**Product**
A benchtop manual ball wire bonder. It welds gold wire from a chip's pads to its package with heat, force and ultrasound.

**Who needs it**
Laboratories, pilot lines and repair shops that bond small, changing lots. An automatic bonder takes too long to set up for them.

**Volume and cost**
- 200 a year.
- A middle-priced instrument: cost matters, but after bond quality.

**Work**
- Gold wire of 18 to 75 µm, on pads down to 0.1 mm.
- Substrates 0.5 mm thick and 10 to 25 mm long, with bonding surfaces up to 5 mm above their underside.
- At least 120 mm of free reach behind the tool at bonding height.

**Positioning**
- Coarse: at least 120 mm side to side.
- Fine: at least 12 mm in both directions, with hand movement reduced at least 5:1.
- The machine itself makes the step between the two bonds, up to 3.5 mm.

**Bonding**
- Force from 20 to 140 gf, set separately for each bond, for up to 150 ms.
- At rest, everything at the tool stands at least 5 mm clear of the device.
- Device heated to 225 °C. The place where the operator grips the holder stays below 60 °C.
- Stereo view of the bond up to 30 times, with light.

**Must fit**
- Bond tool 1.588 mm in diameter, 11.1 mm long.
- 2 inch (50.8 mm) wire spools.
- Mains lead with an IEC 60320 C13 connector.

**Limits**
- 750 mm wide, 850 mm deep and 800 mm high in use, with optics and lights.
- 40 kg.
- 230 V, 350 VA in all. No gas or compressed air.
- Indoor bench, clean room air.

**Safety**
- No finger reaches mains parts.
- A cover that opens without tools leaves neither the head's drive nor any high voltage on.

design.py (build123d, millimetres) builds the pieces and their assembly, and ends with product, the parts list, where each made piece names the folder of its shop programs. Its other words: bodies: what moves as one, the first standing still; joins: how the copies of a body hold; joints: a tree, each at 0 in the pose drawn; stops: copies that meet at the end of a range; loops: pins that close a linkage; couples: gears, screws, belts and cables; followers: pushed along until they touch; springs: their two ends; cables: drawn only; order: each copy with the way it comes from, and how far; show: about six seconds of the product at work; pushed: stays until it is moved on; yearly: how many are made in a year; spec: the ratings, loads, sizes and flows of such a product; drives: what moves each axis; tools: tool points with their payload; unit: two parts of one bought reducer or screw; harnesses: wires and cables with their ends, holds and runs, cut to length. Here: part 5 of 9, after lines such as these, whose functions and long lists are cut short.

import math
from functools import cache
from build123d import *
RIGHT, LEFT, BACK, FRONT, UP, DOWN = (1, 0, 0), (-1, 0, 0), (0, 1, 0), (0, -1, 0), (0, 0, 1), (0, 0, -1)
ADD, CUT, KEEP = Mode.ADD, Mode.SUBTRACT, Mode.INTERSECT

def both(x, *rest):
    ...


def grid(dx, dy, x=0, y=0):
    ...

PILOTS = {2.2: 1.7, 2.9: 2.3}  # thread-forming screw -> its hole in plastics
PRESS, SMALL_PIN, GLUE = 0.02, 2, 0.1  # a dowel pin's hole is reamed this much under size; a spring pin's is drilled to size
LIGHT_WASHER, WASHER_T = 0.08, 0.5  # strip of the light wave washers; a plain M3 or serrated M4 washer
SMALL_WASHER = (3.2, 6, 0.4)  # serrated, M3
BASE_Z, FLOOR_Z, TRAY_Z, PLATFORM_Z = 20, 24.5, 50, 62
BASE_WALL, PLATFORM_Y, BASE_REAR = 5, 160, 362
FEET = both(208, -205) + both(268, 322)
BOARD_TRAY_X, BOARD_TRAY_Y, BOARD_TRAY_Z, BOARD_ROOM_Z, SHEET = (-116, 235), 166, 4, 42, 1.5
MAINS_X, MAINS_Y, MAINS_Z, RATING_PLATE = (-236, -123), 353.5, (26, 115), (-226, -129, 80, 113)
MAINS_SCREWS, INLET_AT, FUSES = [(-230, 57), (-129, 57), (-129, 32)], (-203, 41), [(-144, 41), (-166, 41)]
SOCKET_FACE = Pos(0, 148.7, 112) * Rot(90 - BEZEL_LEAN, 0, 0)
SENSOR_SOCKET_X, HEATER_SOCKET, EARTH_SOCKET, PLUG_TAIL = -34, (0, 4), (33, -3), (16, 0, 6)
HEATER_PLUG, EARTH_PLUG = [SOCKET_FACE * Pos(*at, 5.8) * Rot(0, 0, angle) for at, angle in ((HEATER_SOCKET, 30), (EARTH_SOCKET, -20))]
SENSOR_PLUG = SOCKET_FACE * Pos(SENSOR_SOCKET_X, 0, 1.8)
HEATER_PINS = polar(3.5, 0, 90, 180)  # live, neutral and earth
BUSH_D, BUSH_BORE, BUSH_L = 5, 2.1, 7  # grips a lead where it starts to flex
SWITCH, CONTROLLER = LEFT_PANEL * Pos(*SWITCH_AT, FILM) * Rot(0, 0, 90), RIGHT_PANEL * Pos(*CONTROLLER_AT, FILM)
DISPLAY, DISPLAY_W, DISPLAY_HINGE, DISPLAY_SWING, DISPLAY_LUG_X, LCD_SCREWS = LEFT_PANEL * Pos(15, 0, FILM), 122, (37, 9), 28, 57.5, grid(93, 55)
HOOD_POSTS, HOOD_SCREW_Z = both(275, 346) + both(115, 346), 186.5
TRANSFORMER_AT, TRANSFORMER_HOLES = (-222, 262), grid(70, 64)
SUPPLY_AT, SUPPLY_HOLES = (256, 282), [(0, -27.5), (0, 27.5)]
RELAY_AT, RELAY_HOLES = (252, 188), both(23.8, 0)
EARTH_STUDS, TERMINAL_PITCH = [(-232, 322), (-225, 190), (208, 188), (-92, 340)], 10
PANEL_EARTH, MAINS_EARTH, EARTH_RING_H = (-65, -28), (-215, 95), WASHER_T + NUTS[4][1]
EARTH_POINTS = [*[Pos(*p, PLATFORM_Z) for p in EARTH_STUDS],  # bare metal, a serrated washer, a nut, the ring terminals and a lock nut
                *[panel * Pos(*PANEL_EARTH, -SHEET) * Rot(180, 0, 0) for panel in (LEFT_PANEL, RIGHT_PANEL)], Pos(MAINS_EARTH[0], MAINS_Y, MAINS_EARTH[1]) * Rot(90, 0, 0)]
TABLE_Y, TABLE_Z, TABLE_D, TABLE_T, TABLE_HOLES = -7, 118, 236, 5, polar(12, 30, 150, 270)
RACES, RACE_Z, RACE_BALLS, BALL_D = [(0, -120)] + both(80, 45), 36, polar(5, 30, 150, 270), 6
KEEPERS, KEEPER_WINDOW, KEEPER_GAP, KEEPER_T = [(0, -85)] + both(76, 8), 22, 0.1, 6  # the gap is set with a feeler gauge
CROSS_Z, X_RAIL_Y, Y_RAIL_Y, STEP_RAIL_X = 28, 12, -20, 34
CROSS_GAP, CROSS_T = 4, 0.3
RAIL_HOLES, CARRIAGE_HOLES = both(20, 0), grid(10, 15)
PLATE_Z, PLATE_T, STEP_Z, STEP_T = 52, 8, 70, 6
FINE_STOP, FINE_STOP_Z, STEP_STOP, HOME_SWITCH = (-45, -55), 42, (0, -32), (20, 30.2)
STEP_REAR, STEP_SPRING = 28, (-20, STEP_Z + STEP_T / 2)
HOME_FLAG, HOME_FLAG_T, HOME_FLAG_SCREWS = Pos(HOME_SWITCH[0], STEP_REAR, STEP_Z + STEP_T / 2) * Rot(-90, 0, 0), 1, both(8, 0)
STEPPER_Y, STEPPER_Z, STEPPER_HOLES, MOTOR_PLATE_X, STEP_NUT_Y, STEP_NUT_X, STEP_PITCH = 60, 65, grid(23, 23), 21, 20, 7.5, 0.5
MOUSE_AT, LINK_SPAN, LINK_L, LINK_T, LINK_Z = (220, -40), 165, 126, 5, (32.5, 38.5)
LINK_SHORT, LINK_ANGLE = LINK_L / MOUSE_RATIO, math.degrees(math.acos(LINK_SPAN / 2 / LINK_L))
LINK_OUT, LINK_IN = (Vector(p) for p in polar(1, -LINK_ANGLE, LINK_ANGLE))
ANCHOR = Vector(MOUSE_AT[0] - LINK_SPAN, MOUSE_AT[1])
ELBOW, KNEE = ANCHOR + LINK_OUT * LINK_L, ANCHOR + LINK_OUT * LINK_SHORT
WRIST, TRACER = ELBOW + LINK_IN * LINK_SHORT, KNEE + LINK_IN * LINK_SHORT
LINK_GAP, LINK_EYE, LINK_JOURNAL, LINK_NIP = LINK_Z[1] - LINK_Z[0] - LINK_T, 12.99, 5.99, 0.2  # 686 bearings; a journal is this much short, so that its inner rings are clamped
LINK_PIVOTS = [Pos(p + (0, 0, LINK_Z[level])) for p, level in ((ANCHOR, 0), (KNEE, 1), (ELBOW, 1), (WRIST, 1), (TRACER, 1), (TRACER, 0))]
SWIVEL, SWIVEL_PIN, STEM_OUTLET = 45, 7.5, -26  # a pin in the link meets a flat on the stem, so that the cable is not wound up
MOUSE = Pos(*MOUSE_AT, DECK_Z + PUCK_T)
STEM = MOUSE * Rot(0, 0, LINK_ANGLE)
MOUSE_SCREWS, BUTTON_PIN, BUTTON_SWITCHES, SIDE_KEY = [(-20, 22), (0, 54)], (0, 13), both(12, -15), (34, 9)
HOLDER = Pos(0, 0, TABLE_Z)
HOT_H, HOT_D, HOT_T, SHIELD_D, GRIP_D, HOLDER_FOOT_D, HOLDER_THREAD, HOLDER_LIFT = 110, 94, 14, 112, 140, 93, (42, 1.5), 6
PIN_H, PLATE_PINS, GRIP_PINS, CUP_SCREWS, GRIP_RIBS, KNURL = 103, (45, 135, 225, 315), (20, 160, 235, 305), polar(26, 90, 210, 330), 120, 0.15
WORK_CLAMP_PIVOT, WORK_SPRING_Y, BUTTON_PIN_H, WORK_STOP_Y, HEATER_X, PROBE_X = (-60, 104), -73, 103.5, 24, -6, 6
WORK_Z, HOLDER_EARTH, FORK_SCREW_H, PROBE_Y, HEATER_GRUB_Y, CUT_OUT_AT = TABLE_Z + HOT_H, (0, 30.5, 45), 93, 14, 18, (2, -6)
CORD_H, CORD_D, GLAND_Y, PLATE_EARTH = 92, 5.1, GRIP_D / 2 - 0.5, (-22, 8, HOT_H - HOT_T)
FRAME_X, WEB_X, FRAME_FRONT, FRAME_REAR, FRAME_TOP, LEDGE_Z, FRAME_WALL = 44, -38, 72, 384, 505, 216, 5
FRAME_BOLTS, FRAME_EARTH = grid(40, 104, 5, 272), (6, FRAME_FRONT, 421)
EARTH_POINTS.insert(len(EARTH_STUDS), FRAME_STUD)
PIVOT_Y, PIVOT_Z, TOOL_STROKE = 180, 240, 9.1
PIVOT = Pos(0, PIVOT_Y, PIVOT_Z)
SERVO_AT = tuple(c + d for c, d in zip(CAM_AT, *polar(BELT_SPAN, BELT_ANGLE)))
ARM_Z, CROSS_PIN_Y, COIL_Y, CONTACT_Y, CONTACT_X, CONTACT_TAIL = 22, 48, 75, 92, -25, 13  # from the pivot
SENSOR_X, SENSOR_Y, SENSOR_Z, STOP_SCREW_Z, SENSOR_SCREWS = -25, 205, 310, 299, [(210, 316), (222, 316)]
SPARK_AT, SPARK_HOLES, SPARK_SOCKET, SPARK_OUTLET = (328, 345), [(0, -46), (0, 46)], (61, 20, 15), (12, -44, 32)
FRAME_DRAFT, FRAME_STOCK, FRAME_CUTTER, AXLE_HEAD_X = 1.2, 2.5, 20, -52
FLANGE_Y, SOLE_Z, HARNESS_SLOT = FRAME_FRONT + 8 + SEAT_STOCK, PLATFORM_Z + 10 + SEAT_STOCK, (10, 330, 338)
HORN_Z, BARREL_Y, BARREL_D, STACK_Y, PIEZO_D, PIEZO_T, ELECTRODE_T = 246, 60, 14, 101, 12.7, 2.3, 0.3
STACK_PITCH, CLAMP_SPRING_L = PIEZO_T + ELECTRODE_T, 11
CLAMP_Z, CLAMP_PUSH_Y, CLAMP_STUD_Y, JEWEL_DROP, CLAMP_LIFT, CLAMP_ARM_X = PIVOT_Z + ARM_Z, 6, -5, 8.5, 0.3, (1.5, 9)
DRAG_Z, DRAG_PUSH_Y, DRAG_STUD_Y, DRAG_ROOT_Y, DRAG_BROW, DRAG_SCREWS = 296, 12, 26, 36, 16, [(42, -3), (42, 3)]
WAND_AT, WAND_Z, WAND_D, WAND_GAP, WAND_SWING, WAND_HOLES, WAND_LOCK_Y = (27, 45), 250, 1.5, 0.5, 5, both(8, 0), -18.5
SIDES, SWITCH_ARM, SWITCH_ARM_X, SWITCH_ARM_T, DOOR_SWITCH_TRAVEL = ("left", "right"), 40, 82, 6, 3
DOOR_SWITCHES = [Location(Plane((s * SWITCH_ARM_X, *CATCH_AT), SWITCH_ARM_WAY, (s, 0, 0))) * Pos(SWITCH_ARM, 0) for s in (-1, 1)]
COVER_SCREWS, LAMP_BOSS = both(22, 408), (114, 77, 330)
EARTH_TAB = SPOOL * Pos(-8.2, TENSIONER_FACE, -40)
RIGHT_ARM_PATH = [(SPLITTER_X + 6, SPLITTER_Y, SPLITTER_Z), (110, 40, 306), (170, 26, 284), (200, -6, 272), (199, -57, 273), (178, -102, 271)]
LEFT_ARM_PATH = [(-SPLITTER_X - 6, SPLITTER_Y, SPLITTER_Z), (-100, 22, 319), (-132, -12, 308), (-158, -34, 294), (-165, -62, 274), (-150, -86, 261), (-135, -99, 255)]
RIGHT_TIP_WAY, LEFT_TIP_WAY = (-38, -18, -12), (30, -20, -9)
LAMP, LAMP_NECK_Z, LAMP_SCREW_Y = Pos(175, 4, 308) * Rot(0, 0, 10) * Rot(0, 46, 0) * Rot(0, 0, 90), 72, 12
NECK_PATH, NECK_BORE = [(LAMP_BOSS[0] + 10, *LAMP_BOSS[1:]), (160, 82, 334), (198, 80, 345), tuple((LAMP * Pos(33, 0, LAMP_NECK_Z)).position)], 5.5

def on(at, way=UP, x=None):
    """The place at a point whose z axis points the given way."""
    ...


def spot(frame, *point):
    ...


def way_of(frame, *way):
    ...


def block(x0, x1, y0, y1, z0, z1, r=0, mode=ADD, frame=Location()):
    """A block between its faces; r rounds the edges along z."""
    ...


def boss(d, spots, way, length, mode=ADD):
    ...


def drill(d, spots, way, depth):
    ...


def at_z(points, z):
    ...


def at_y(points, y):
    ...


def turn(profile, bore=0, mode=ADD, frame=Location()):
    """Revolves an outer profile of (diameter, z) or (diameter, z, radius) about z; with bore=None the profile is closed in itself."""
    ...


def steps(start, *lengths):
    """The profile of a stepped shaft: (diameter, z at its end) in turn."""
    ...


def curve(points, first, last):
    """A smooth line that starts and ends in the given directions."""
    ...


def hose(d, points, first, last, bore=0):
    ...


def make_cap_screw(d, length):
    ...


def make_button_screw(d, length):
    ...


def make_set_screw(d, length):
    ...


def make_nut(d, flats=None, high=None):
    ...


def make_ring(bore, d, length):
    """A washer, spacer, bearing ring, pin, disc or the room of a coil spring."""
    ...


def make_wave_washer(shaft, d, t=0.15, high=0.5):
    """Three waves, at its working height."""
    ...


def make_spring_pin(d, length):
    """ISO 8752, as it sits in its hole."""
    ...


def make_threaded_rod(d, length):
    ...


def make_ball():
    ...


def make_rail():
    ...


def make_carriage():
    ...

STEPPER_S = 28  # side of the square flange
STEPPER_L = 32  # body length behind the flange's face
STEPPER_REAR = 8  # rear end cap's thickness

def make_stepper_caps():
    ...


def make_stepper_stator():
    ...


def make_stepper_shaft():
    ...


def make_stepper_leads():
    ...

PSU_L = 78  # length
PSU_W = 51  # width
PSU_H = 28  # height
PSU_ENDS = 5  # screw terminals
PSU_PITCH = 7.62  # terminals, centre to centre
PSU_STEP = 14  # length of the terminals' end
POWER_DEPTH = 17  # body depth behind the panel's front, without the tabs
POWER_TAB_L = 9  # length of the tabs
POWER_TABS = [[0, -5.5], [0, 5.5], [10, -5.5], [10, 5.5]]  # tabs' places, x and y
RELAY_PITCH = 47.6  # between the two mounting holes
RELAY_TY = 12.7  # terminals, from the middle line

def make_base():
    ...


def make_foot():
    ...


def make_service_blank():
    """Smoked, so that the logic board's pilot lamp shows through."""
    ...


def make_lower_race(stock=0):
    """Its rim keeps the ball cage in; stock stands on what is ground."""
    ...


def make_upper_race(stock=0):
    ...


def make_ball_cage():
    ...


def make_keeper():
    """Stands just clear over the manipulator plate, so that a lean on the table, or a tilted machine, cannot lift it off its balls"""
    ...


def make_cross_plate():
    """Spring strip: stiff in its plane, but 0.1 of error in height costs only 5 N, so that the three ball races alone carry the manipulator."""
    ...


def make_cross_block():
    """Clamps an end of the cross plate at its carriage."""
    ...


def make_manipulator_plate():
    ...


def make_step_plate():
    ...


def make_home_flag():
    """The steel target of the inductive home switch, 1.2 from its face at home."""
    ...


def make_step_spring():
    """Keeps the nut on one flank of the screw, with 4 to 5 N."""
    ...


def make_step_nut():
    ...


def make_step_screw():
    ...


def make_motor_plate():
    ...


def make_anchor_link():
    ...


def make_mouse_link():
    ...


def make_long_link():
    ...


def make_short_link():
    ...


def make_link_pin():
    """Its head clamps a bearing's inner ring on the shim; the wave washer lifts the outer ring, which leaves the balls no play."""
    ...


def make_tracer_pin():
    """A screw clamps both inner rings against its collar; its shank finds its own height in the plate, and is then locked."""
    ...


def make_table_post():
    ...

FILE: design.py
def guide_arm(path, first, last):
    with BuildPart() as arm:
        hose(10.5, path, first, last)
        boss(10, path[:1], -Vector(first), 18)
    return arm.part


def make_right_guide_arm():
    return guide_arm(RIGHT_ARM_PATH, RIGHT, RIGHT_TIP_WAY)


def make_left_guide_arm():
    return guide_arm(LEFT_ARM_PATH, LEFT, LEFT_TIP_WAY)


@cache
def make_guide_tip():
    with BuildPart() as tip:
        turn(steps(0, (12, 22), (10.5, 42)) + [(6, 42), (6, 41)])
    return tip.part


def make_lamp_neck():
    with BuildPart() as neck:
        hose(9, NECK_PATH, RIGHT, way_of(LAMP, *LEFT), NECK_BORE)
        for frame in (on(NECK_PATH[0], LEFT), on(NECK_PATH[-1], way_of(LAMP, *LEFT))):
            turn(steps(0, (12, 10), (10, 18)), NECK_BORE, frame=frame)
    return neck.part


def make_lamp_shade():
    with BuildPart() as shade:
        turn([(8, 92), (40, 91, 16), (46.5, 39, 7), (66, 22, 40), (74, 0), (79, 0), (70.5, 23.5, 42), (51.5, 40, 4), (45, 94, 18), (8, 95)], None)
        boss(20, [(14, 0, LAMP_NECK_Z)], RIGHT, 9)
        drill(20, [(23, 0, LAMP_NECK_Z)], RIGHT, 5)
        drill(13, [(14, 0, LAMP_NECK_Z)], RIGHT, 9)
        block(-5, 5, -23.5, 23.5, 56, 62)
        drill(PILOTS[2.9], [(0, -LAMP_SCREW_Y, 56), (0, LAMP_SCREW_Y, 56)], UP, 6)
    return shade.part


def make_lamp_holder():
    with BuildPart() as holder:
        boss(17, [(0, 0, 0)], UP, 9)
        block(-4, 4, -16, 16, 0, 2, 3)
        drill(3.2, [(0, -LAMP_SCREW_Y, 0), (0, LAMP_SCREW_Y, 0)], UP, 2)
        drill(1.5, both(2.665, 0, 9), DOWN, 7.5)  # GU5.3
    return holder.part


def make_lamp():
    with BuildPart() as lamp:
        turn([(15, 0), (18, 9), (42, 26), (50, 36), (50, 39)])
        boss(1.5, both(2.665, 0, 0), DOWN, 7)
    return lamp.part


# ---------------------------------------------------------------- wiring

MOUNT_W, MOUNT_H, OUTSIDE = 12.5, 3.2, -FRAME_X - FRAME_STOCK


@cache
def make_tie_mount():
    with BuildPart() as mount:
        block(-MOUNT_W / 2, MOUNT_W / 2, -MOUNT_W / 2, MOUNT_W / 2, 0, 1, 1)
        block(-3.2, 3.2, -3.2, 3.2, 1, MOUNT_H)
        for angle in (0, 90):
            block(-4, 4, -1.5, 1.5, 1, 2.3, mode=CUT, frame=Rot(0, 0, angle))
    return mount.part


def on_platform(x, y):
    return "Base-1", (x, y, PLATFORM_Z), UP


def on_flange(y, side, x, z, mouth=FRAME_X + FRAME_STOCK):
    """A place on a drafted flange of the head frame, which stands at y where x is mouth, and faces to that side."""
    slope = math.tan(math.radians(FRAME_DRAFT))
    return "Head frame-1", (x, y + side * (mouth - x) * slope, z), tuple(Vector(slope, side, 0).normalized())


def on_sole(x, y):
    """A place on the drafted top of the head frame's sole."""
    slope = math.tan(math.radians(FRAME_DRAFT))
    return "Head frame-1", (x, y, SOLE_Z - (OUTSIDE + x) * slope), tuple(Vector(slope, 0, 1).normalized())


TIES = {  # what the mount sticks on, where, its upward way, the bundle's way and diameter
    "motor": ("Stepper caps-1", (0, STEPPER_Y + STEPPER_L, STEPPER_Z), BACK, LEFT, 3.1),
    "tray": ("Base-1", (-62, 135, FLOOR_Z), UP, LEFT, 3.1),
    "driver supply": (*on_platform(-150, 180), LEFT, 3.1),
    "driver link": (*on_platform(-125, 169), RIGHT, 2.6),
    "logic supply": (*on_platform(-112, 186), RIGHT, 3.5),
    "five volts left": (*on_platform(-40, 186), RIGHT, 3.1),
    "five volts right": (*on_platform(57, 212), BACK, 3.1),
    "interface link": (*on_platform(140, 193), LEFT, 2.4),
    "mouse in": (*on_platform(182, 169), BACK, 2.2),
    "mouse down": (*on_platform(140, 179), LEFT, 2.2),
    "keypad tray": ("Base-1", (-235, -5, FLOOR_Z), UP, BACK, 3),
    "keypad rear": ("Base-1", (-226, 98, FLOOR_Z), UP, BACK, 3),
    "keypad in": (*on_platform(-195, 172), BACK, 3),
    "keypad turn": (*on_platform(-160, 194), RIGHT, 3),
    **{f"{name} {side}": (*on_flange(195, -1, x, z, OUTSIDE), RIGHT, d) for name, z, d in (("keypad", 128, 3), ("display", 165, 1.9)) for side, x in (("left", -36), ("right", 36))},
    "probe column": (*on_flange(195, -1, 30, 146, OUTSIDE), LEFT, 2.8),
    "mains riser": ("Transformer-1", (TRANSFORMER_AT[0] + 42, 275, 92), RIGHT, UP, 7.3),
    "mains switch": ("Transformer-1", (-240, 258, PLATFORM_Z + 72), UP, LEFT, 6.6),
    **{name: (f"Hood post-{k}", (x, y + 6, 135), BACK, RIGHT, 4.8) for name, k, (x, y) in zip(("left post", "right post"), (3, 4), HOOD_POSTS[2:])},
    "mains column": (*on_flange(351, 1, 0, 135, OUTSIDE), RIGHT, 4.8),
    "mains supply": ("Spark supply-1", (237.5, 264, PLATFORM_Z + PSU_H), UP, FRONT, 4.9),
    "heater right": (*on_platform(185, 209), LEFT, 4.7),
    "heater left": (*on_platform(88, 209), LEFT, 4.7),
    "relay control": ("Temperature controller-1", spot(CONTROLLER, 4, -11, -75), way_of(CONTROLLER, *FRONT), way_of(CONTROLLER, *UP), 3.1),
    "earth left": (*on_platform(-50, 168), RIGHT, 2.4),
    "earth corner": (*on_platform(-176, 203), RIGHT, 2.4),
    "spark supply": ("Spark supply-1", (SUPPLY_AT[0] + PSU_W / 2, 285, 74), RIGHT, BACK, 3.1),
    "spark right": (*on_platform(225, 334), LEFT, 3.1),
    "spark left": (*on_platform(88, 334), LEFT, 3.1),
    "spark column": (*on_flange(345, -1, 36, 172), UP, 3.9),
    "spark head": ("Spark generator-1", (WEB_X + 55, 332, 314), RIGHT, UP, 3.9),
    "head floor": (*on_sole(6, 306), BACK, 5.3),
    "head foot": (*on_flange(345, -1, 18, 115), UP, 5.3),
    "head neck": (*on_flange(345, -1, 21, 186), UP, 5.3),
    "head top": ("Spark generator-1", (WEB_X + 55, 312, 314), RIGHT, UP, 3.5),
    "servo": ("Spark generator-1", (WEB_X + 55, 300, 372), RIGHT, UP, 3.4),
    "ledge rear": ("Head frame-1", (37, 232, LEDGE_Z), UP, FRONT, 3.5),
    "ledge front": ("Head frame-1", (37, 187, LEDGE_Z), UP, FRONT, 3.5),
    "solenoids": (*on_flange(FLANGE_Y, 1, 12, 294), LEFT, 2.4),
    "high voltage web": ("Head frame-1", (WEB_X - 1, 180, 392), RIGHT, FRONT, 1.7),
    "high voltage front": (*on_flange(FLANGE_Y, 1, 36, 345), DOWN, 1.7),
    "lamp column": (*on_flange(345, -1, 6, 178), UP, 1.9),
    "lamp rear": (*on_flange(FRAME_REAR - 4, -1, 36, 300), UP, 1.9),
    "lamp top": ("Spark generator-1", (6, 335, SPARK_AT[1] + 40), UP, FRONT, 1.9),
    "lamp web": ("Head frame-1", (WEB_X - 1, 197, 410), RIGHT, BACK, 1.9),
    "lamp front": (*on_flange(FLANGE_Y, 1, 30, 385), RIGHT, 1.9),
    "servo interlock": ("Head frame-1", (WEB_X - 1, 247, 443), RIGHT, FRONT, 2.8),
    "spark interlock": ("Head frame-1", (WEB_X - 1, 252, 468), RIGHT, FRONT, 3.1),
    "servo riser": ("Head frame-1", (WEB_X - 1, 315, 428), RIGHT, UP, 2.8),
    "spark riser": ("Head frame-1", (WEB_X - 1, 333, 424), RIGHT, UP, 3.1),
}
MOUNTS = {name: f"Tie mount-{k}" for k, name in enumerate(TIES, 1)}
BUSHES = [STEM * on((0, 3.5, STEM_OUTLET), BACK), HOLDER * on((PROBE_X, GRIP_D / 2 - 6.5, PIN_H), BACK)]


def socket(board, ref, **more):
    return {"board": f"{board} board-1", "ref": ref, **more}


def end(copy, by, at, out, row=None, frame=Location(), **more):
    return {"on": copy, "by": by, "at": spot(frame, *at), "out": way_of(frame, *out), **({"row": way_of(frame, *row)} if row else {}), **more}


def poles(copy, by, spots, out, frame=Location(), **more):
    """Single terminals, numbered as they are listed."""
    middle = sum((Vector(p) for p in spots), Vector()) / len(spots)
    return end(copy, by, tuple(middle), out, frame=frame, pins={str(k): spot(frame, *p) for k, p in enumerate(spots, 1)}, **more)


def earth_ring(k, out):
    place, screws = EARTH_POINTS[k - 1], len(EARTH_STUDS) + 1
    return end(f"Earth stud-{k}" if k <= screws else f"Panel earth stud-{k - screws}", "ring M4", (0, 0, EARTH_RING_H), out, UP, place)


def tie(copy, at, along):
    return {"tie": copy, "at": tuple(at), "along": along}


def bush(k):
    return {"by": f"Cable bush-{k}", "at": spot(BUSHES[k - 1], 0, 0, BUSH_L / 2), "along": way_of(BUSHES[k - 1], *UP)}


def door_poles(x):
    """One pole of each door's switch."""
    return {f"{side} door": poles(f"Door switch-{k}", "solder", [(x, -4, -27), (x, 4, -27)], DOWN, DOOR_SWITCHES[k - 1]) for k, side in enumerate(SIDES, 1)}


def through_doors(first, last, size, amps, nets):
    """A lead that passes both doors' switches in series."""
    pins = [(first, "left door.1"), ("left door.2", "right door.1"), ("right door.2", last)]
    return [[net, a, b, size, amps] for net, (a, b) in zip(nets.split(), pins)]


def screened(kind, d, first, second, nets):
    """A screened signal cable from two pins onward; its last core is the screen's drain wire."""
    wires = cores(first, second, "", 0.01, nets)
    return {"kind": f"{kind} screened cable", "d": d, "from": first.split(".")[0], "to": second.split(".")[0],
            "cores": [[net, a.split(".")[1], b.split(".")[1], colour.strip(), amps] for net, a, b, colour, amps in wires]}


def cores(first, second, size, amps, nets):
    """Wires from two pins onward; nets lists "net colour" with commas."""
    (a, i), (b, j) = first.split("."), second.split(".")
    return [[net, f"{a}.{int(i) + k}", f"{b}.{int(j) + k}", f"{size} {colour}", amps] for k, (net, colour) in enumerate(map(str.split, nets.split(",")))]


def covered(cover, *via):
    return {"via": list(via), "cover": cover}


def dressed(*via):
    return {"via": list(via), "dressed": True}


def harness(name, after, ends, runs, *wires, holds=None, **more):
    stations = [station for run in runs for station in (run["via"] if isinstance(run, dict) else run)]
    ties = {key: tie(MOUNTS[key], Vector(at) + Vector(up) * (MOUNT_H + d / 2), along) for key, (_, at, up, along, d) in TIES.items() if key in stations}
    return {"name": name, "after": after, "ends": ends, "holds": ties | (holds or {}), "runs": runs, "wires": sum(wires, []), **more}


MAINS_WIRE, HOT_WIRE, EARTH, OPEN_BASE, OPEN_CABINET = "0.75 mm2", "0.5 mm2 mica-glass nickel", "PE green-yellow", "Board screw-12", "Bezel screw-2"
INLET, TRANSFORMER = on(*at_y([INLET_AT], MAINS_Y + SHEET), BACK, LEFT), Pos(*TRANSFORMER_AT, PLATFORM_Z)
SUPPLY, RELAY, SPARK = on((*SUPPLY_AT, PLATFORM_Z), UP, FRONT), on((*RELAY_AT, PLATFORM_Z), UP, LEFT), Pos(WEB_X, *SPARK_AT)
HEATER_OUTLET, EARTH_OUTLET = [SOCKET_FACE * Pos(*at, -18.2) for at in (HEATER_SOCKET, EARTH_SOCKET)]
SUPPLY_POLES = [((PSU_L - PSU_STEP) / 2, 3 - PSU_W / 2 + (k + 0.5) * PSU_PITCH, PSU_H - 13) for k in range(PSU_ENDS)]  # L, N, earth, minus, plus
RELAY_POLES = at_z(grid(RELAY_PITCH + 1, 2 * RELAY_TY), 15)  # two for the load, two for the control
CONTROLLER_POLES = [(5 * k - 17.5, 0, -95) for k in range(8)]  # two for the probe, two for the relay, two free, L and N
NECK_LINE = curve(NECK_PATH, RIGHT, way_of(LAMP, *LEFT))
ELECTRODE_TABS = [(10 * (-1) ** k, STACK_Y + k * STACK_PITCH + PIEZO_T + ELECTRODE_T / 2, HORN_Z) for k in range(4)]

# The leads to the logic board are long enough for each plug to be pulled behind the machine as the board slides out.
HARNESSES = [
    harness("Secondaries", OPEN_BASE,
            {"windings": poles("Transformer-1", "ferrule", [(k * TERMINAL_PITCH, -34, 62) for k in range(-2, 3)], FRONT, TRANSFORMER), "mother": socket("Mother", "J1")},
            [["windings", 145, (-195, 195, 126), (-152, 222, 122), "mother"]],
            cores("windings.1", "mother.1", "AWG20", 1.8, "18V_A orange, GND black, 18V_B orange"), cores("windings.4", "mother.4", "AWG20", 0.4, "12V_A grey, 12V_B grey")),
    harness("Logic supply", OPEN_BASE, {"mother": socket("Mother", "J2"), "logic": socket("Logic", "J1")},
            [["mother", 75, (-120, 196, 100), (-130, 187, 80), "logic supply", 235, (-88, 186, 58), (-98, 210, 40), (-102, 270, 34), (-88, 315, 32), (-62, 312, 32), "logic"]],
            cores("mother.1", "logic.1", "AWG22", 1.5, "+24V red, GND black")),
    harness("Driver supply", OPEN_BASE, {"mother": socket("Mother", "J3"), "driver": socket("Driver", "J1")},
            [["mother", 65, (-131, 197, 95), (-135, 183, 78), "driver supply", 90, (-178, 165, 68), (-187, 135, 64), "driver"]],
            cores("mother.1", "driver.1", "AWG22", 0.4, "+24V red, GND black")),
    harness("Interface supply", OPEN_BASE, {"mother": socket("Mother", "J4"), "interface": socket("Interface", "J1")},
            [["mother", 75, (-72, 197, 95), (-60, 187, 74), "five volts left", 120, (40, 187, 66), "five volts right", 75, (60, 235, 85), (70, 245, 97), "interface"]],
            cores("mother.1", "interface.1", "AWG22", 0.3, "+5V orange, GND black")),
    harness("Driver link", OPEN_BASE, {"driver": socket("Driver", "J2"), "logic": socket("Logic", "J2")},
            [["driver", 80, (-162, 138, 64), (-148, 163, 68), "driver link"],
             covered("ties", "driver link", 245, (-95, 174, 68), (-79, 180, 58), (-55, 186, 42), (-30, 205, 34), (-45, 228, 32), (-80, 238, 30), (-76, 264, 30), "logic")],
            cores("driver.1", "logic.1", "AWG26", 0.01, "STEP white, DIR yellow, ENABLE green, HOME violet, GND black")),
    harness("Interface link", OPEN_BASE, {"interface": socket("Interface", "J4"), "logic": socket("Logic", "J8")},
            [["interface", 75, (156, 214, 96), (158, 197, 80), "interface link"],
             covered("ties", "interface link", 220, (116, 194, 60), (122, 215, 44), (140, 270, 36), (160, 308, 32), (183, 294, 32), "logic")],
            cores("interface.1", "logic.1", "AWG26", 0.01, "TO_LOGIC white, TO_PANEL yellow, FIRE green, GND black")),
    harness("Table", OPEN_BASE,
            {"stepper": end("Stepper leads-1", "lead", (STEPPER_S / 2 + 12, STEPPER_Y + STEPPER_L - 0.6 * STEPPER_REAR, STEPPER_Z), RIGHT, UP),
             "sensor": end("Home sensor-1", "lead", (HOME_SWITCH[0], HOME_SWITCH[1] + 36, STEP_Z + STEP_T / 2), BACK), "phases": socket("Driver", "J3"), "home": socket("Driver", "J4")},
            [["stepper", 50, (33, 93, 65), "motor"], ["sensor", 50, (19, 90, 71), "motor"], ["motor", 110, (-22, 102, 60), (-18, 125, 42), (-35, 137, 32), "tray"],
             ["tray", 95, (-88, 133, 46), (-104, 130, 56), "fork"], ["fork", 32, "phases"], ["fork", 60, (-148, 92, 66), "home"]],
            cores("phases.1", "stepper.1", "AWG26", 0.6, "A1 black, A2 green, B1 red, B2 blue"), cores("home.1", "sensor.1", "AWG26", 0.01, "+24V brown, SENSOR black, GND blue"),
            holds={"fork": {"at": (-138, 122, 64), "along": (-1, -1, 0)}}),

    harness("Keypad", OPEN_BASE, {"keys": socket("Keypad", "J1"), "interface": socket("Interface", "J2")},
            [covered("ties", "keys", 120, (-250, -70, 50), (-242, -50, 30), "keypad tray", 125, (-230, 38, 55), "keypad rear", 100, (-205, 148, 62), "keypad in", 50, "keypad turn", 148, (-100, 190, 106),
                     "keypad left", 75, "keypad right", 105, (85, 205, 118), "interface")],
            cores("keys.1", "interface.1", "AWG28", 0.01, "COL0 brown, COL1 red, COL2 orange, COL3 yellow, ROW0 green, ROW1 blue, ROW2 violet, ROW3 grey, ROW4 white, GND black")),
    harness("Head", OPEN_BASE,
            {**{name: socket("Logic", f"J{k}") for k, name in enumerate(("drive", "coils", "lever", "sound", "height"), 3)},
             "gear motor": end("Servo case-1", "lead", (WEB_X + 88, SERVO_AT[0], SERVO_AT[1] - 13), DOWN), "lvdt": end("Height sensor-1", "lead", (SENSOR_X, SENSOR_Y + 47, SENSOR_Z), BACK),
             "screw": end("Contact screw-1", "ring M4", (CONTACT_X, CONTACT_Y, 42), RIGHT, UP, PIVOT), "pin": end("Contact pin-1", "solder", (CONTACT_TAIL, CONTACT_Y, ARM_Z), RIGHT, frame=PIVOT),
             "force": end("Force coil-1", "lead", (14, COIL_Y, ARM_Z - 19), UP, BACK, PIVOT), "clamp": end("Clamp solenoid-1", "lead", (-34, CLAMP_PUSH_Y + 5.5, CLAMP_Z), BACK),
             "drag": end("Drag solenoid-1", "lead", (-34, DRAG_PUSH_Y + 5.5, DRAG_Z), BACK), "swing": end("Wand solenoid-1", "lead", (WAND_AT[0] - 7.5, WAND_AT[1] + 10, DRAG_Z - 19), BACK),
             **{f"tab {k}": end(f"Electrode-{k}", "solder", at, (at[0] / 10, 0, 0)) for k, at in enumerate(ELECTRODE_TABS, 1)}, **door_poles(6)},
            [["drive", 75, "cellar"], ["coils", 65, "cellar"], ["lever", 60, "cellar"], ["sound", 65, "cellar"], ["height", 75, "cellar"],
             covered("ties", "cellar", 138, (25, 284, 30), (5, 272, 60), (5, 286, 78), "head floor", 58, "head foot", 75, "head neck"),
             ["head neck", 140, (22, 333, 224), (26, 314, 280), "head top", 65, "servo", 55, (42, 284, 392), "gear motor"], ["head top", 100, (23, 296, 328), (5, 278, 318), "lvdt"], ["head neck", 160, (22, 333, 224), (22, 292, 278), (5, 274, 284), "screw"],
             ["head neck", 150, (22, 333, 224), (33, 295, 240), "ledge rear", 47, "ledge front", 150, (38, 142, 242), (32, 95, 287), "solenoids"],
             ["servo", 96, (12, 302, 393), (-16, 310, 405), "servo riser", 88, (-33, 295, 450), "servo interlock", 82, "doors"], ["doors", 70, "left door"], ["doors", 70, "right door"],
             ["solenoids", 121, (-28, 85, 286), (-31, 72, 278), (-34, 40, 290), "drag"], ["solenoids", 82, (-3, 92, 287), (10, 92, 280), (19, 72, 277), "swing"],
             ["ledge front", 98, (38, 167, 238), (32, 175, 262), (16, 188, 264), "pivot"],
             ["pivot", 50, (10, 228, 268), "tail", 36, (19, 257, 256), "force"], ["tail", 37, (19, 266, 263), "pin"], ["pivot", 114, (13, 212, 266), (12, 195, 271), (9, 150, 262), "nose"],
             ["nose", 30, (15, 112, 253), "tab 3"], ["nose", 38, (17, 106, 255), "tab 1"], ["nose", 38, (0, 115, 271), "over"], ["over", 23, (-16, 108, 251), "tab 2"], ["over", 22, (-16, 113, 251), "tab 4"],
             ["nose", 107, (0, 104, 271), (-16, 88, 264), (-16, 52, 262), "arm", 40, (-28, 22, 262), "clamp"]],
            through_doors("drive.1", "gear motor.1", "AWG24 red", 0.7, "MOTOR_A MOTOR_DOOR MOTOR_SHUT"), cores("drive.2", "gear motor.2", "AWG24", 0.7, "MOTOR_B black"),
            cores("coils.1", "drag.1", "AWG26", 0.12, "+24V red, DRAG grey"), cores("coils.3", "swing.1", "AWG26", 0.21, "+24V red, WAND violet"),
            cores("lever.1", "clamp.1", "AWG30 silicone", 0.21, "CLAMP_FEED red, CLAMP blue"), cores("lever.3", "force.1", "AWG30 PTFE", 0.38, "+24V orange, COIL yellow"),
            cores("lever.5", "pin.1", "AWG30 silicone", 0.01, "CONTACT white"), cores("lever.6", "screw.1", "AWG26 silicone", 0.01, "GND black"),
            *[cores(f"sound.{2 - k % 2}", f"tab {k}.1", "AWG30 silicone", 0.2, "US_HOT red" if k % 2 else "US_RETURN black") for k in range(1, 5)],
            cables=[screened("2x0.08", 2.2, "drive.3", "gear motor.3", "TACHO_A white, TACHO_B blue, GND bare"),
                    screened("5x0.05", 2.6, "height.1", "lvdt.1", "EXC_A brown, EXC_B yellow, LVDT_A red, LVDT_B black, LVDT_MID green, GND bare")],
            holds={"cellar": {"at": (58, 290, 29), "along": LEFT}, "doors": {"at": (0, 185, 452), "along": FRONT}, "over": {"at": (-12, 112, 263), "along": DOWN},
                   **{name: tie("Bonding lever-1", (8.5, PIVOT_Y + y, CLAMP_Z), BACK) for name, y in (("pivot", 20), ("tail", 64), ("nose", -55))}, "arm": tie("Clamp arm-1", (-11.8, 39, CLAMP_Z), FRONT)}),
    harness("Spark", OPEN_BASE,
            {"supply": poles("Spark supply-1", "fork", SUPPLY_POLES[:2:-1], RIGHT, SUPPLY, row=UP), "interface": socket("Interface", "J6"), "generator": end("Spark generator-1", "JST XH 8", SPARK_SOCKET, RIGHT, BACK, SPARK),
             **door_poles(-6)},
            [["supply", 85, (277, 228, 76), (287, 250, 74), "spark supply", 105, (285, 318, 72), (268, 331, 67), "spark right", 145, "spark left", 135, (50, 336, 100), "spark column"],
             ["spark head", 146, (23, 328, 378), (-8, 331, 402), "spark riser", 110, (-33, 308, 463), "spark interlock", 87, "doors"], ["doors", 70, "left door"], ["doors", 70, "right door"],
             ["interface", 120, (62, 318, 112), "spark column"], covered("ties", "spark column", 147, (36, 335, 212), (29, 333, 268), "spark head", 75, (44, 343, 348), "generator")],
            through_doors("supply.1", "generator.1", "AWG22 red", 1, "SPARK_FEED SPARK_DOOR SPARK_24V"), cores("supply.2", "generator.2", "AWG22", 1, "SPARK_0V black"),
            cores("interface.1", "generator.3", "AWG26", 0.01, "SPARK_24V red, SPARK_FIRE white, SPARK_SIZE yellow, SPARK_OPEN green, SPARK_SHORT violet, SPARK_0V black"),
            holds={"doors": {"at": (0, 180, 470), "along": FRONT}}),
    harness("Wand", OPEN_BASE, {"generator": end("Spark generator-1", "lead", SPARK_OUTLET, FRONT, frame=SPARK), "wand": end("Wand-1", "solder", (WAND_AT[0] + WAND_D / 2, WAND_AT[1] - 29, WAND_Z), (1, 1, 0))},
            [["generator", 110, "high voltage web", 148, (10, 130, 385), "high voltage front", 135, (36, 85, 295), (37, 80, 272), (36, 62, 252), "arm", 38, (WAND_AT[0] + 11, WAND_AT[1] - 19, WAND_Z), "wand"]],
            cores("generator.1", "wand.1", "AWG22 silicone 5000 V", 0.02, "SPARK white"), holds={"arm": tie("Wand arm-1", (WAND_AT[0] + 7, WAND_AT[1] - 5, WAND_Z), FRONT)}),
    harness("Mains", OPEN_CABINET,
            {"inlet": poles("Mains inlet-1", "spade 4.8", both(7, -2, -21), DOWN, INLET),
             **{name: poles(f"Fuse holder-{k}", "spade 4.8", both(3.5, 0, -34), DOWN, on(at, BACK, RIGHT)) for k, (name, at) in enumerate(zip(("heater fuse", "machine fuse"), at_y(FUSES, MAINS_Y + SHEET)), 1)},
             "switch": poles("Power switch-1", "spade 6.3", at_z(POWER_TABS, -POWER_DEPTH - POWER_TAB_L / 2), DOWN, SWITCH),
             "primary": poles("Transformer-1", "ferrule", both(2 * TERMINAL_PITCH, 34, 62), BACK, TRANSFORMER), "controller": poles("Temperature controller-1", "ferrule", CONTROLLER_POLES[6:], DOWN, CONTROLLER),
             "supply": poles("Spark supply-1", "fork", SUPPLY_POLES[:2], RIGHT, SUPPLY, row=UP), "relay": poles("Relay terminals-1", "fork", RELAY_POLES[:2], LEFT, RELAY, row=UP),
             "outlet": poles("Heater socket-1", "solder", at_z(HEATER_PINS[:2], 0), DOWN, HEATER_OUTLET)},
            [covered("sleeve", "inlet", 54, "cellar"), ["heater fuse", 34, "cellar"], ["machine fuse", 23, "cellar"], covered("sleeve", "cellar", 53, "mains riser"),
             covered("sleeve", "mains riser", 120, (-176, 268, 138), (-205, 259, 142), "mains switch", 120, (-276, 235, 150), "switch"), ["mains riser", 125, (-174, 300, 126), (-200, 326, 126), "primary"],
             ["mains riser", 140, (-160, 305, 132), (-145, 350, 135), "left post", 120, "mains column", 120, "right post", 90, (160, 335, 138), "right"], ["right", 60, "controller"], ["right", 100, (215, 290, 115), "mains supply", 38, "front"],
             ["front", 41, (238, 220, 84), "supply"], covered("sleeve", "front", 125, (250, 198, 104), (295, 188, 102), (303, 188, 85), "relay"), ["front", 70, (216, 218, 90), "heater right", 105, "heater left", 120, (55, 188, 95), (15, 184, 112), "outlet"]],
            cores("inlet.1", "switch.1", MAINS_WIRE, 1.1, "L brown, N blue"), cores("switch.3", "heater fuse.1", MAINS_WIRE, 1.1, "L_ON brown"), cores("heater fuse.1", "machine fuse.1", MAINS_WIRE, 0.5, "L_ON brown"),
            cores("machine fuse.2", "primary.1", MAINS_WIRE, 0.5, "L_MACHINE black"), cores("switch.4", "primary.2", MAINS_WIRE, 1.1, "N_ON blue"), cores("primary.1", "supply.1", MAINS_WIRE, 0.2, "L_MACHINE black"),
            cores("heater fuse.2", "controller.1", MAINS_WIRE, 0.6, "L_HEATER grey"), cores("primary.2", "controller.2", MAINS_WIRE, 0.8, "N_ON blue"), cores("controller.2", "supply.2", MAINS_WIRE, 0.8, "N_ON blue"),
            cores("controller.1", "relay.1", MAINS_WIRE, 0.55, "L_HEATER grey"), cores("relay.2", "outlet.1", MAINS_WIRE, 0.55, "HEAT brown"), cores("supply.2", "outlet.2", MAINS_WIRE, 0.55, "N_ON blue"),
            holds={"cellar": {"at": (-167, 288, 45), "along": (0, -1, 1)}, "right": {"at": (172, 305, 140), "along": FRONT}, "front": {"at": (235, 228, 99), "along": FRONT}}),
    harness("Inlet earth", OPEN_CABINET, {"inlet": end("Mains inlet-1", "spade 4.8", (0, 2, -21), DOWN, frame=INLET), "stud": earth_ring(1, RIGHT), "panel": earth_ring(8, RIGHT)},
            [["inlet", 148, (-186, 294, 46), (-168, 285, 52), (-166, 286, 66), (-174, 306, 73), (-198, 321, 68), "stud"], ["stud", 80, (-200, 328, 72), (-188, 340, 88), "panel"]],
            cores("inlet.1", "stud.1", MAINS_WIRE, 0, EARTH), cores("stud.1", "panel.1", MAINS_WIRE, 0, EARTH)),
    harness("Left earth", OPEN_CABINET,
            {"stud": earth_ring(2, BACK), "panel": earth_ring(6, LEFT),
             "outlet": end("Heater socket-1", "solder", (*HEATER_PINS[2], 0), DOWN, frame=HEATER_OUTLET), "jack": end("Earth socket-1", "solder", (0, 0, 0), DOWN, frame=EARTH_OUTLET)},
            [["stud", 145, (-238, 208, 85), (-272, 165, 118), "panel"], ["stud", 60, (-212, 212, 66), "earth corner", 145, (-150, 190, 76), (-125, 176, 76), (-90, 166, 74), "earth left", 80, (-18, 180, 95), "outlet"], ["outlet", 60, (15, 180, 100), "jack"]],
            cores("stud.1", "panel.1", MAINS_WIRE, 0, EARTH), cores("stud.1", "outlet.1", MAINS_WIRE, 0, EARTH), cores("outlet.1", "jack.1", MAINS_WIRE, 0, EARTH)),
    harness("Right earth", OPEN_CABINET,
            {"stud": earth_ring(3, BACK), "panel": earth_ring(7, RIGHT),
             "supply": end("Spark supply-1", "fork", SUPPLY_POLES[2], RIGHT, UP, SUPPLY)},
            [["stud", 150, (200, 214, 84), (155, 175, 116), "panel"], ["stud", 80, (218, 219, 66), (243, 220, 70), "supply"]],
            cores("stud.1", "panel.1", MAINS_WIRE, 0, EARTH), cores("stud.1", "supply.1", MAINS_WIRE, 0, EARTH)),
    harness("Head earth", OPEN_CABINET, {"stud": earth_ring(4, RIGHT), "frame": earth_ring(5, LEFT)}, [["stud", 70, (-55, 337, 74), "frame"]], cores("stud.1", "frame.1", MAINS_WIRE, 0.02, EARTH)),
    harness("Relay control", OPEN_CABINET,
            {"controller": poles("Temperature controller-1", "ferrule", CONTROLLER_POLES[2:4], DOWN, CONTROLLER), "relay": poles("Relay terminals-1", "fork", RELAY_POLES[2:], RIGHT, RELAY, row=UP)},
            [["controller", 85, spot(CONTROLLER, -2, -11, -118), "relay control", 135, (150, 203, 122), (185, 190, 88), "relay"]], cores("controller.1", "relay.1", "AWG22", 0.02, "RELAY_PLUS red, RELAY_MINUS black")),
    harness("Probe extension", OPEN_CABINET,
            {"controller": poles("Temperature controller-1", "screw", CONTROLLER_POLES[:2], DOWN, CONTROLLER), "outlet": poles("Sensor socket-1", "screw", both(4, 0, -16.2), DOWN, SOCKET_FACE * Pos(SENSOR_SOCKET_X, 0))},
            [covered("twisted", "controller", 145, (105, 268, 148), (75, 225, 148), "probe column", 100, (-15, 182, 138), (-33, 180, 116), "outlet")], cores("controller.1", "outlet.1", "AWG24", 0, "K_PLUS green, K_MINUS white")),
    harness("Panel", OPEN_CABINET, {"keys": socket("Panel", "J1"), "interface": socket("Interface", "J5")}, [["keys", 115, (215, 195, 125), "interface"]],
            cores("keys.1", "interface.1", "AWG28", 0.01, "COL0 brown, COL1 red, COL2 orange, COL3 yellow, ROW5 green, ROW6 blue, LAMP_OPEN violet, LAMP_SHORT grey, GND black")),
    harness("Display", OPEN_CABINET, {"lcd": end("LCD module-1", "lead", (0, 22, 5.3), DOWN, RIGHT, DISPLAY), "interface": socket("Interface", "J3")},
            [covered("ties", "lcd", 170, (-155, 185, 163), "display left", 75, "display right", 150, (72, 188, 152), (118, 208, 118), "interface")], cores("interface.1", "lcd.1", "AWG28", 0.15, "GND black, +5V red, SDA white, SCL yellow")),
    harness("Mouse", "@mouse",
            {**{name: end(f"Microswitch-{k}", "solder", (x, y + 2.9, 2), BACK, RIGHT, MOUSE, after="Microswitch-2") for k, (name, (x, y)) in enumerate(zip(("bond", "stitch"), BUTTON_SWITCHES), 1)},
             "pot": end("Height pot-1", "solder", (14, *SIDE_KEY), LEFT, BACK, MOUSE, after="Height pot-1"), "logic": socket("Logic", "J9", fitted_in_place=True)},
            [["bond", 22, spot(MOUSE, -6, -3, 7), "neck"], ["stitch", 22, spot(MOUSE, 6, -3, 7), "neck"], ["pot", 45, spot(MOUSE, 0, 9, 7), "neck"],
             dressed("neck", 0, spot(STEM, 0, 0, STEM_OUTLET + 3), "outlet"),
             covered("twisted", "outlet", 410, (160, 0, 60), (170, 50, 59), (225, 85, 59), (195, 135, 64), "mouse in"),
             ["mouse in", 60, (170, 186, 67), "mouse down"],
             covered("ties", "mouse down", 230, (108, 184, 60), (125, 188, 42), (185, 193, 34), (220, 222, 30), (202, 250, 30), "logic")],
            cores("logic.1", "pot.1", "AWG28", 0.01, "+5V red, MANUAL_Z yellow, GND black"), cores("logic.4", "bond.1", "AWG28", 0.01, "BOND_KEY white"), cores("logic.5", "stitch.1", "AWG28", 0.01, "STITCH_KEY blue"),
            cores("pot.3", "bond.2", "AWG28", 0.01, "GND black"), cores("bond.2", "stitch.2", "AWG28", 0.01, "GND black"),
            holds={"neck": {"at": spot(MOUSE, 0, 0, 2), "along": DOWN}, "outlet": bush(1)}),
    harness("Area lamp", "@lamp", {"holder": end("Lamp holder-1", "lead", (8.5, 0, 52), RIGHT, BACK, LAMP), "mother": socket("Mother", "J5", fitted_in_place=True)},
            [dressed("holder", 0, spot(LAMP, 14, 0, 56), spot(LAMP, 8, 0, 66), spot(LAMP, 12, 0, LAMP_NECK_Z), *[tuple(NECK_LINE @ (1 - k / 10)) for k in range(11)],
                     *[spot(Pos(LAMP_BOSS), -18, y, 0) for y in (0, 36)], (70, 112, 355), (48, 86, 385), "lamp front"),
             ["lamp front", 150, (0, 98, 390), "lamp web", 150, (-15, 275, 395), "lamp top", 140, (28, 370, 385), "lamp rear", 150, (20, 335, 235), (14, 334, 205), "lamp column", 150, (-25, 312, 145), (-70, 312, 120), "mother"]],
            cores("mother.1", "holder.1", "AWG26", 0.4, "LAMP grey, 12V_B grey")),
    harness("Spool earth", "Spool bracket screw-2",
            {"tab": end("Earth terminal-1", "lead", (-26, -0.4, 0), LEFT, frame=EARTH_TAB), "frame": end("Earth screw-1", "ring M3", FRAME_EARTH, UP, FRONT, Pos(0, -SMALL_WASHER[2]), after="Earth screw-1")},
            [["tab", 125, (-42, 28, 470), (-15, 58, 456), "frame"]], cores("tab.1", "frame.1", "AWG24", 0.02, "PE black")),
    harness("Lever earth", "Wand stop pin-1",
            {"bracket": end("Wand screw-1", "ring M3", (WAND_AT[0] + WAND_HOLES[0][0], WAND_AT[1], DRAG_Z - 7), FRONT, UP, after="Wand screw-1"),
             "lever": end("Clamp arm screw-2", "ring M3", (CLAMP_ARM_X[1], BARREL_Y - 18, CLAMP_Z), UP, FRONT)},
            [["bracket", 55, (19, 14, 286), (10, 20, 280), "lever"]], cores("lever.1", "bracket.1", "AWG28 silicone", 0.02, "PE white")),
    harness("Heater", "Sensor plug-1",
            {"plug": end("Heater socket-1", "M12 3", PLUG_TAIL, UP, frame=HEATER_PLUG, drawn="Heater plug-1", exit=way_of(HEATER_PLUG, *RIGHT), fitted_in_place=True),
             "cord": {"on": "Cord gland-1", "by": "strip", "at": spot(HOLDER, 0, 60, CORD_H), "along": FRONT},
             "heater": end("Heater-1", "lead", (HEATER_X, 38, PIN_H), BACK, RIGHT, HOLDER),
             "cut out": poles("Heat cut out-1", "weld", both(4, 16, -12.4), BACK, HOLDER * Pos(*CUT_OUT_AT, HOT_H - HOT_T), after="Heat cut out-1"),
             "plate": end("Plate earth screw-1", "ring M4", (0, 0, -WASHER_T), BACK, DOWN, HOLDER * Pos(PLATE_EARTH), after="Plate earth screw-1"),
             "cup": end("Cup screw-1", "ring M4", (*CUP_SCREWS[0], 64 + WASHER_T), LEFT, UP, HOLDER, after="Cup screw-1")},
            [["plug", 290, (55, 132, 142), (100, 122, 165), (98, 122, 208), (42, 128, 214), "gland", 20, "cord"],
             dressed("cord", 0, spot(HOLDER, -1, 50.5, CORD_H + 1), spot(HOLDER, HEATER_X, 49.5, PIN_H - 0.5), "heater"),
             dressed("cord", 0, spot(HOLDER, 1, 46, CORD_H - 1), spot(HOLDER, 2, 27, 84), "cut out"),
             dressed("cord", 0, spot(HOLDER, -2, 46, CORD_H - 2), spot(HOLDER, -20, 32, 90), "plate"),
             dressed("plate", 0, spot(HOLDER, -25, 30, 88), spot(HOLDER, -24, 27, 70), "cup")],
            cores("cord.1", "cut out.1", HOT_WIRE, 0.55, "HEAT brown"), cores("cut out.2", "heater.1", HOT_WIRE, 0.55, "HEAT_SAFE white"), cores("cord.2", "heater.2", HOT_WIRE, 0.55, "N_ON blue"),
            cores("cord.3", "plate.1", HOT_WIRE, 0, EARTH), cores("plate.1", "cup.1", HOT_WIRE, 0, EARTH),
            cables=[{"kind": "3x0.5 silicone cable", "d": CORD_D, "from": "plug", "to": "cord",
                     "cores": [["HEAT", "1", "1", "brown", 0.55], ["N_ON", "2", "2", "blue", 0.55], ["PE", "3", "3", "green-yellow", 0]]}],
            holds={"gland": {"by": "Cord gland-1", "at": spot(HOLDER, 0, 80, CORD_H), "along": FRONT}}),
    harness("Probe", "Sensor plug-1",
            {"plug": end("Sensor plug-1", "lead", (0, 0, 19), UP, frame=SENSOR_PLUG), "probe": end("Thermocouple-1", "lead", (PROBE_X, PROBE_Y + 35, PIN_H), BACK, frame=HOLDER)},
            [covered("sleeve", "plug", 250, (-42, 118, 130), (-72, 118, 170), (-35, 122, 212), spot(HOLDER, PROBE_X, 92, PIN_H), "ring", 19, "probe")],
            cores("plug.1", "probe.1", "AWG28 PTFE", 0, "K_PLUS green, K_MINUS white"), holds={"ring": bush(2)}),
    harness("Holder earth", "Sensor plug-1",
            {"plug": end("Earth plug-1", "lead", PLUG_TAIL, RIGHT, frame=EARTH_PLUG), "sleeve": end("Earth screw-2", "ring M3", HOLDER_EARTH, RIGHT, BACK, HOLDER * Pos(0, SMALL_WASHER[2]))},
            [["plug", 350, (84, 131, 103), (108, 92, 99), (70, 72, 104), (30, 122, 112), (26, 85, 150), (24, 42, 163), "sleeve"]], cores("plug.1", "sleeve.1", "1.5 mm2 silicone", 0.02, "PE black")),
]


# ---------------------------------------------------------------- assembly

if __name__ == "__main__":
    assembly = Compound(children=[
        # Base:
        Location() * make_base(),  # Base-1
        Pos(0, BASE_REAR - BASE_WALL, 0) * make_service_blank(),  # Service blank-1
        *[Pos(*p, BASE_Z) * make_foot() for p in FEET],  # Foot
        *[on((*p, BASE_Z - 5.6), DOWN) * make_cap_screw(5, 16) for p in FEET],  # Foot screw
        # Manipulator:
        *[Pos(*p, RACE_Z) * make_lower_race() for p in RACES],  # Lower race
        *[Pos(*p, RACE_Z + 4) * make_ball_cage() for p in RACES],  # Ball cage
        *[Pos(*p, RACE_Z + 7) * Pos(*q) * make_ball() for p in RACES for q in RACE_BALLS],  # Race ball
        Pos(*FINE_STOP, PLATE_Z + 6 - 32) * make_ring(0, 6, 32),  # Fine stop pin-1
        *[Pos(*p, FINE_STOP_Z + 30) * make_threaded_rod(6, 40) for p in KEEPERS],  # Keeper stud
        *[Pos(*p, z) * make_nut(6) for z in (FINE_STOP_Z, PLATE_Z + PLATE_T + KEEPER_GAP + KEEPER_T) for p in KEEPERS],  # Keeper nut
        *[Pos(*p, PLATE_Z + PLATE_T + KEEPER_GAP) * make_keeper() for p in KEEPERS],  # Keeper
        Pos(ANCHOR + (0, 0, LINK_Z[0])) * Rot(0, 0, -LINK_ANGLE) * make_anchor_link(),  # Anchor link-1
        Pos(TRACER + (0, 0, LINK_Z[0])) * Rot(0, 0, -LINK_ANGLE) * make_long_link(),  # Long link-1
        Pos(ELBOW + (0, 0, LINK_Z[1])) * Rot(0, 0, LINK_ANGLE) * make_mouse_link(),  # Mouse link-1
        Pos(Vector(*MOUSE_AT, LINK_Z[1]) - LINK_IN * SWIVEL_PIN) * make_spring_pin(SMALL_PIN, 12),  # Swivel stop pin-1
        Pos(KNEE + (0, 0, LINK_Z[1])) * Rot(0, 0, LINK_ANGLE) * make_short_link(),  # Short link-1
        *[place * make_ring(6, 8.2, LINK_T) for place in LINK_PIVOTS],  # Link bearing inner
        *[place * make_ring(8.3, 13, LINK_T) for place in LINK_PIVOTS],  # Link bearing outer
        *[place * Pos(0, 0, -LINK_GAP) * make_ring(6.05, 8, LINK_GAP) for place in LINK_PIVOTS[:5]],  # Link shim
        *[place * Pos(0, 0, -LINK_GAP) * make_wave_washer(8.4, 13, 0.1, LINK_GAP) for place in LINK_PIVOTS[:5]],  # Link washer
        *[place * Pos(0, 0, -LINK_GAP) * make_link_pin() for place in LINK_PIVOTS[:4]],  # Link pin
        Pos(0, 0, PLATE_Z) * make_manipulator_plate(),  # Manipulator plate-1
        *[Pos(*p, PLATE_Z) * make_upper_race() for p in RACES],  # Upper race
        Pos(TRACER + (0, 0, PLATE_Z)) * make_tracer_pin(),  # Tracer pin-1
        on(TRACER + (0, 0, LINK_Z[0]), DOWN) * make_button_screw(4, 8),  # Button screw-1
        on(TRACER + (12.99, 0, PLATE_Z + PLATE_T / 2), RIGHT) * make_set_screw(4, 10),  # Lock grub-1
        Pos(*STEP_STOP, PLATE_Z) * make_ring(0, 4, 24),  # Step stop pin-1
        on((0, Y_RAIL_Y, PLATE_Z), DOWN, BACK) * make_rail(),  # Rail-1
        on((0, Y_RAIL_Y, PLATE_Z), DOWN, BACK) * make_carriage(),  # Carriage-1
        *[on((0, Y_RAIL_Y + u, PLATE_Z - 3), DOWN) * make_cap_screw(3, 8) for u, _ in RAIL_HOLES],  # Slide screw
        Pos(0, X_RAIL_Y, CROSS_Z) * make_rail(),  # Rail-2
        Pos(0, X_RAIL_Y, CROSS_Z) * make_carriage(),  # Carriage-2
        Pos(0, 0, CROSS_Z + 10) * make_cross_plate(),  # Cross plate-1
        *[Pos(0, y, CROSS_Z + 10 + CROSS_T) * Rot(0, 0, angle) * make_cross_block() for y, angle in ((X_RAIL_Y, 0), (Y_RAIL_Y, 90))],  # Cross block
        *[on((u, X_RAIL_Y + v, CROSS_Z + 14), UP) * make_cap_screw(3, 6) for u, v in CARRIAGE_HOLES],  # Cross screw
        *[on((v, Y_RAIL_Y + u, CROSS_Z + 10), DOWN) * make_cap_screw(3, 6) for u, v in CARRIAGE_HOLES],  # Cross screw
        *[on((u, X_RAIL_Y, CROSS_Z + 3), UP) * make_cap_screw(3, 8) for u, _ in RAIL_HOLES],  # Slide screw
        # Step table:
        *[on(p, UP, BACK) * make_rail() for p in both(STEP_RAIL_X, TABLE_Y, PLATE_Z + PLATE_T)],  # Rail
        *[on(p, UP, BACK) * make_carriage() for p in both(STEP_RAIL_X, TABLE_Y, PLATE_Z + PLATE_T)],  # Carriage
        *[on(p, UP) * make_cap_screw(3, 8) for u, _ in RAIL_HOLES for p in both(STEP_RAIL_X, TABLE_Y + u, PLATE_Z + PLATE_T + 3)],  # Slide screw
        on((0, STEPPER_Y, STEPPER_Z), FRONT, UP) * make_stepper_caps(),  # Stepper caps-1
        on((0, STEPPER_Y, STEPPER_Z), FRONT, UP) * make_stepper_stator(),  # Stepper stator-1
        on((0, STEPPER_Y, STEPPER_Z), FRONT, UP) * make_stepper_leads(),  # Stepper leads-1
        on((0, STEPPER_Y, STEPPER_Z), FRONT, UP) * make_stepper_shaft(),  # Stepper shaft-1
        Pos(0, STEPPER_Y, STEPPER_Z) * make_motor_plate(),  # Motor plate-1
        *[on((u, STEPPER_Y - 4, STEPPER_Z + v), FRONT) * make_cap_screw(2.5, 6) for u, v in STEPPER_HOLES],  # Stepper screw
        on((0, STEPPER_Y, STEPPER_Z), FRONT, UP) * make_step_screw(),  # Step screw-1
        on((0, STEPPER_Y - 14, STEPPER_Z + 5.5), UP) * make_set_screw(3, 3),  # Step screw grub-1
        Pos(0, STEP_NUT_Y, STEPPER_Z) * make_step_nut(),  # Step nut-1
        on((*HOME_SWITCH, STEP_Z + STEP_T / 2), BACK) * make_ring(0, 5, 36),  # Home sensor-1
        on((HOME_SWITCH[0], STEPPER_Y - 4, STEP_Z + STEP_T / 2), FRONT) * make_nut(5, 8, 2.7),  # Home sensor nut-1
        on(*at_y([STEP_SPRING], STEPPER_Y), FRONT) * make_ring(0, 3, 40),  # Step spring pin-1
        on(*at_y([STEP_SPRING], STEP_REAR), BACK) * make_step_spring(),  # Step spring-1
        *[on(p, BACK) * make_cap_screw(3, 10) for p in both(MOTOR_PLATE_X, STEPPER_Y, PLATE_Z + PLATE_T / 2)],  # Motor screw
        Pos(0, 0, STEP_Z) * make_step_plate(),  # Step plate-1
        HOME_FLAG * make_home_flag(),  # Home flag-1
        *[HOME_FLAG * Pos(*p, HOME_FLAG_T) * make_cap_screw(2, 5) for p in HOME_FLAG_SCREWS],  # Tab screw
        Pos(0, TABLE_Y, STEP_Z + STEP_T) * make_table_post(),  # Table post-1
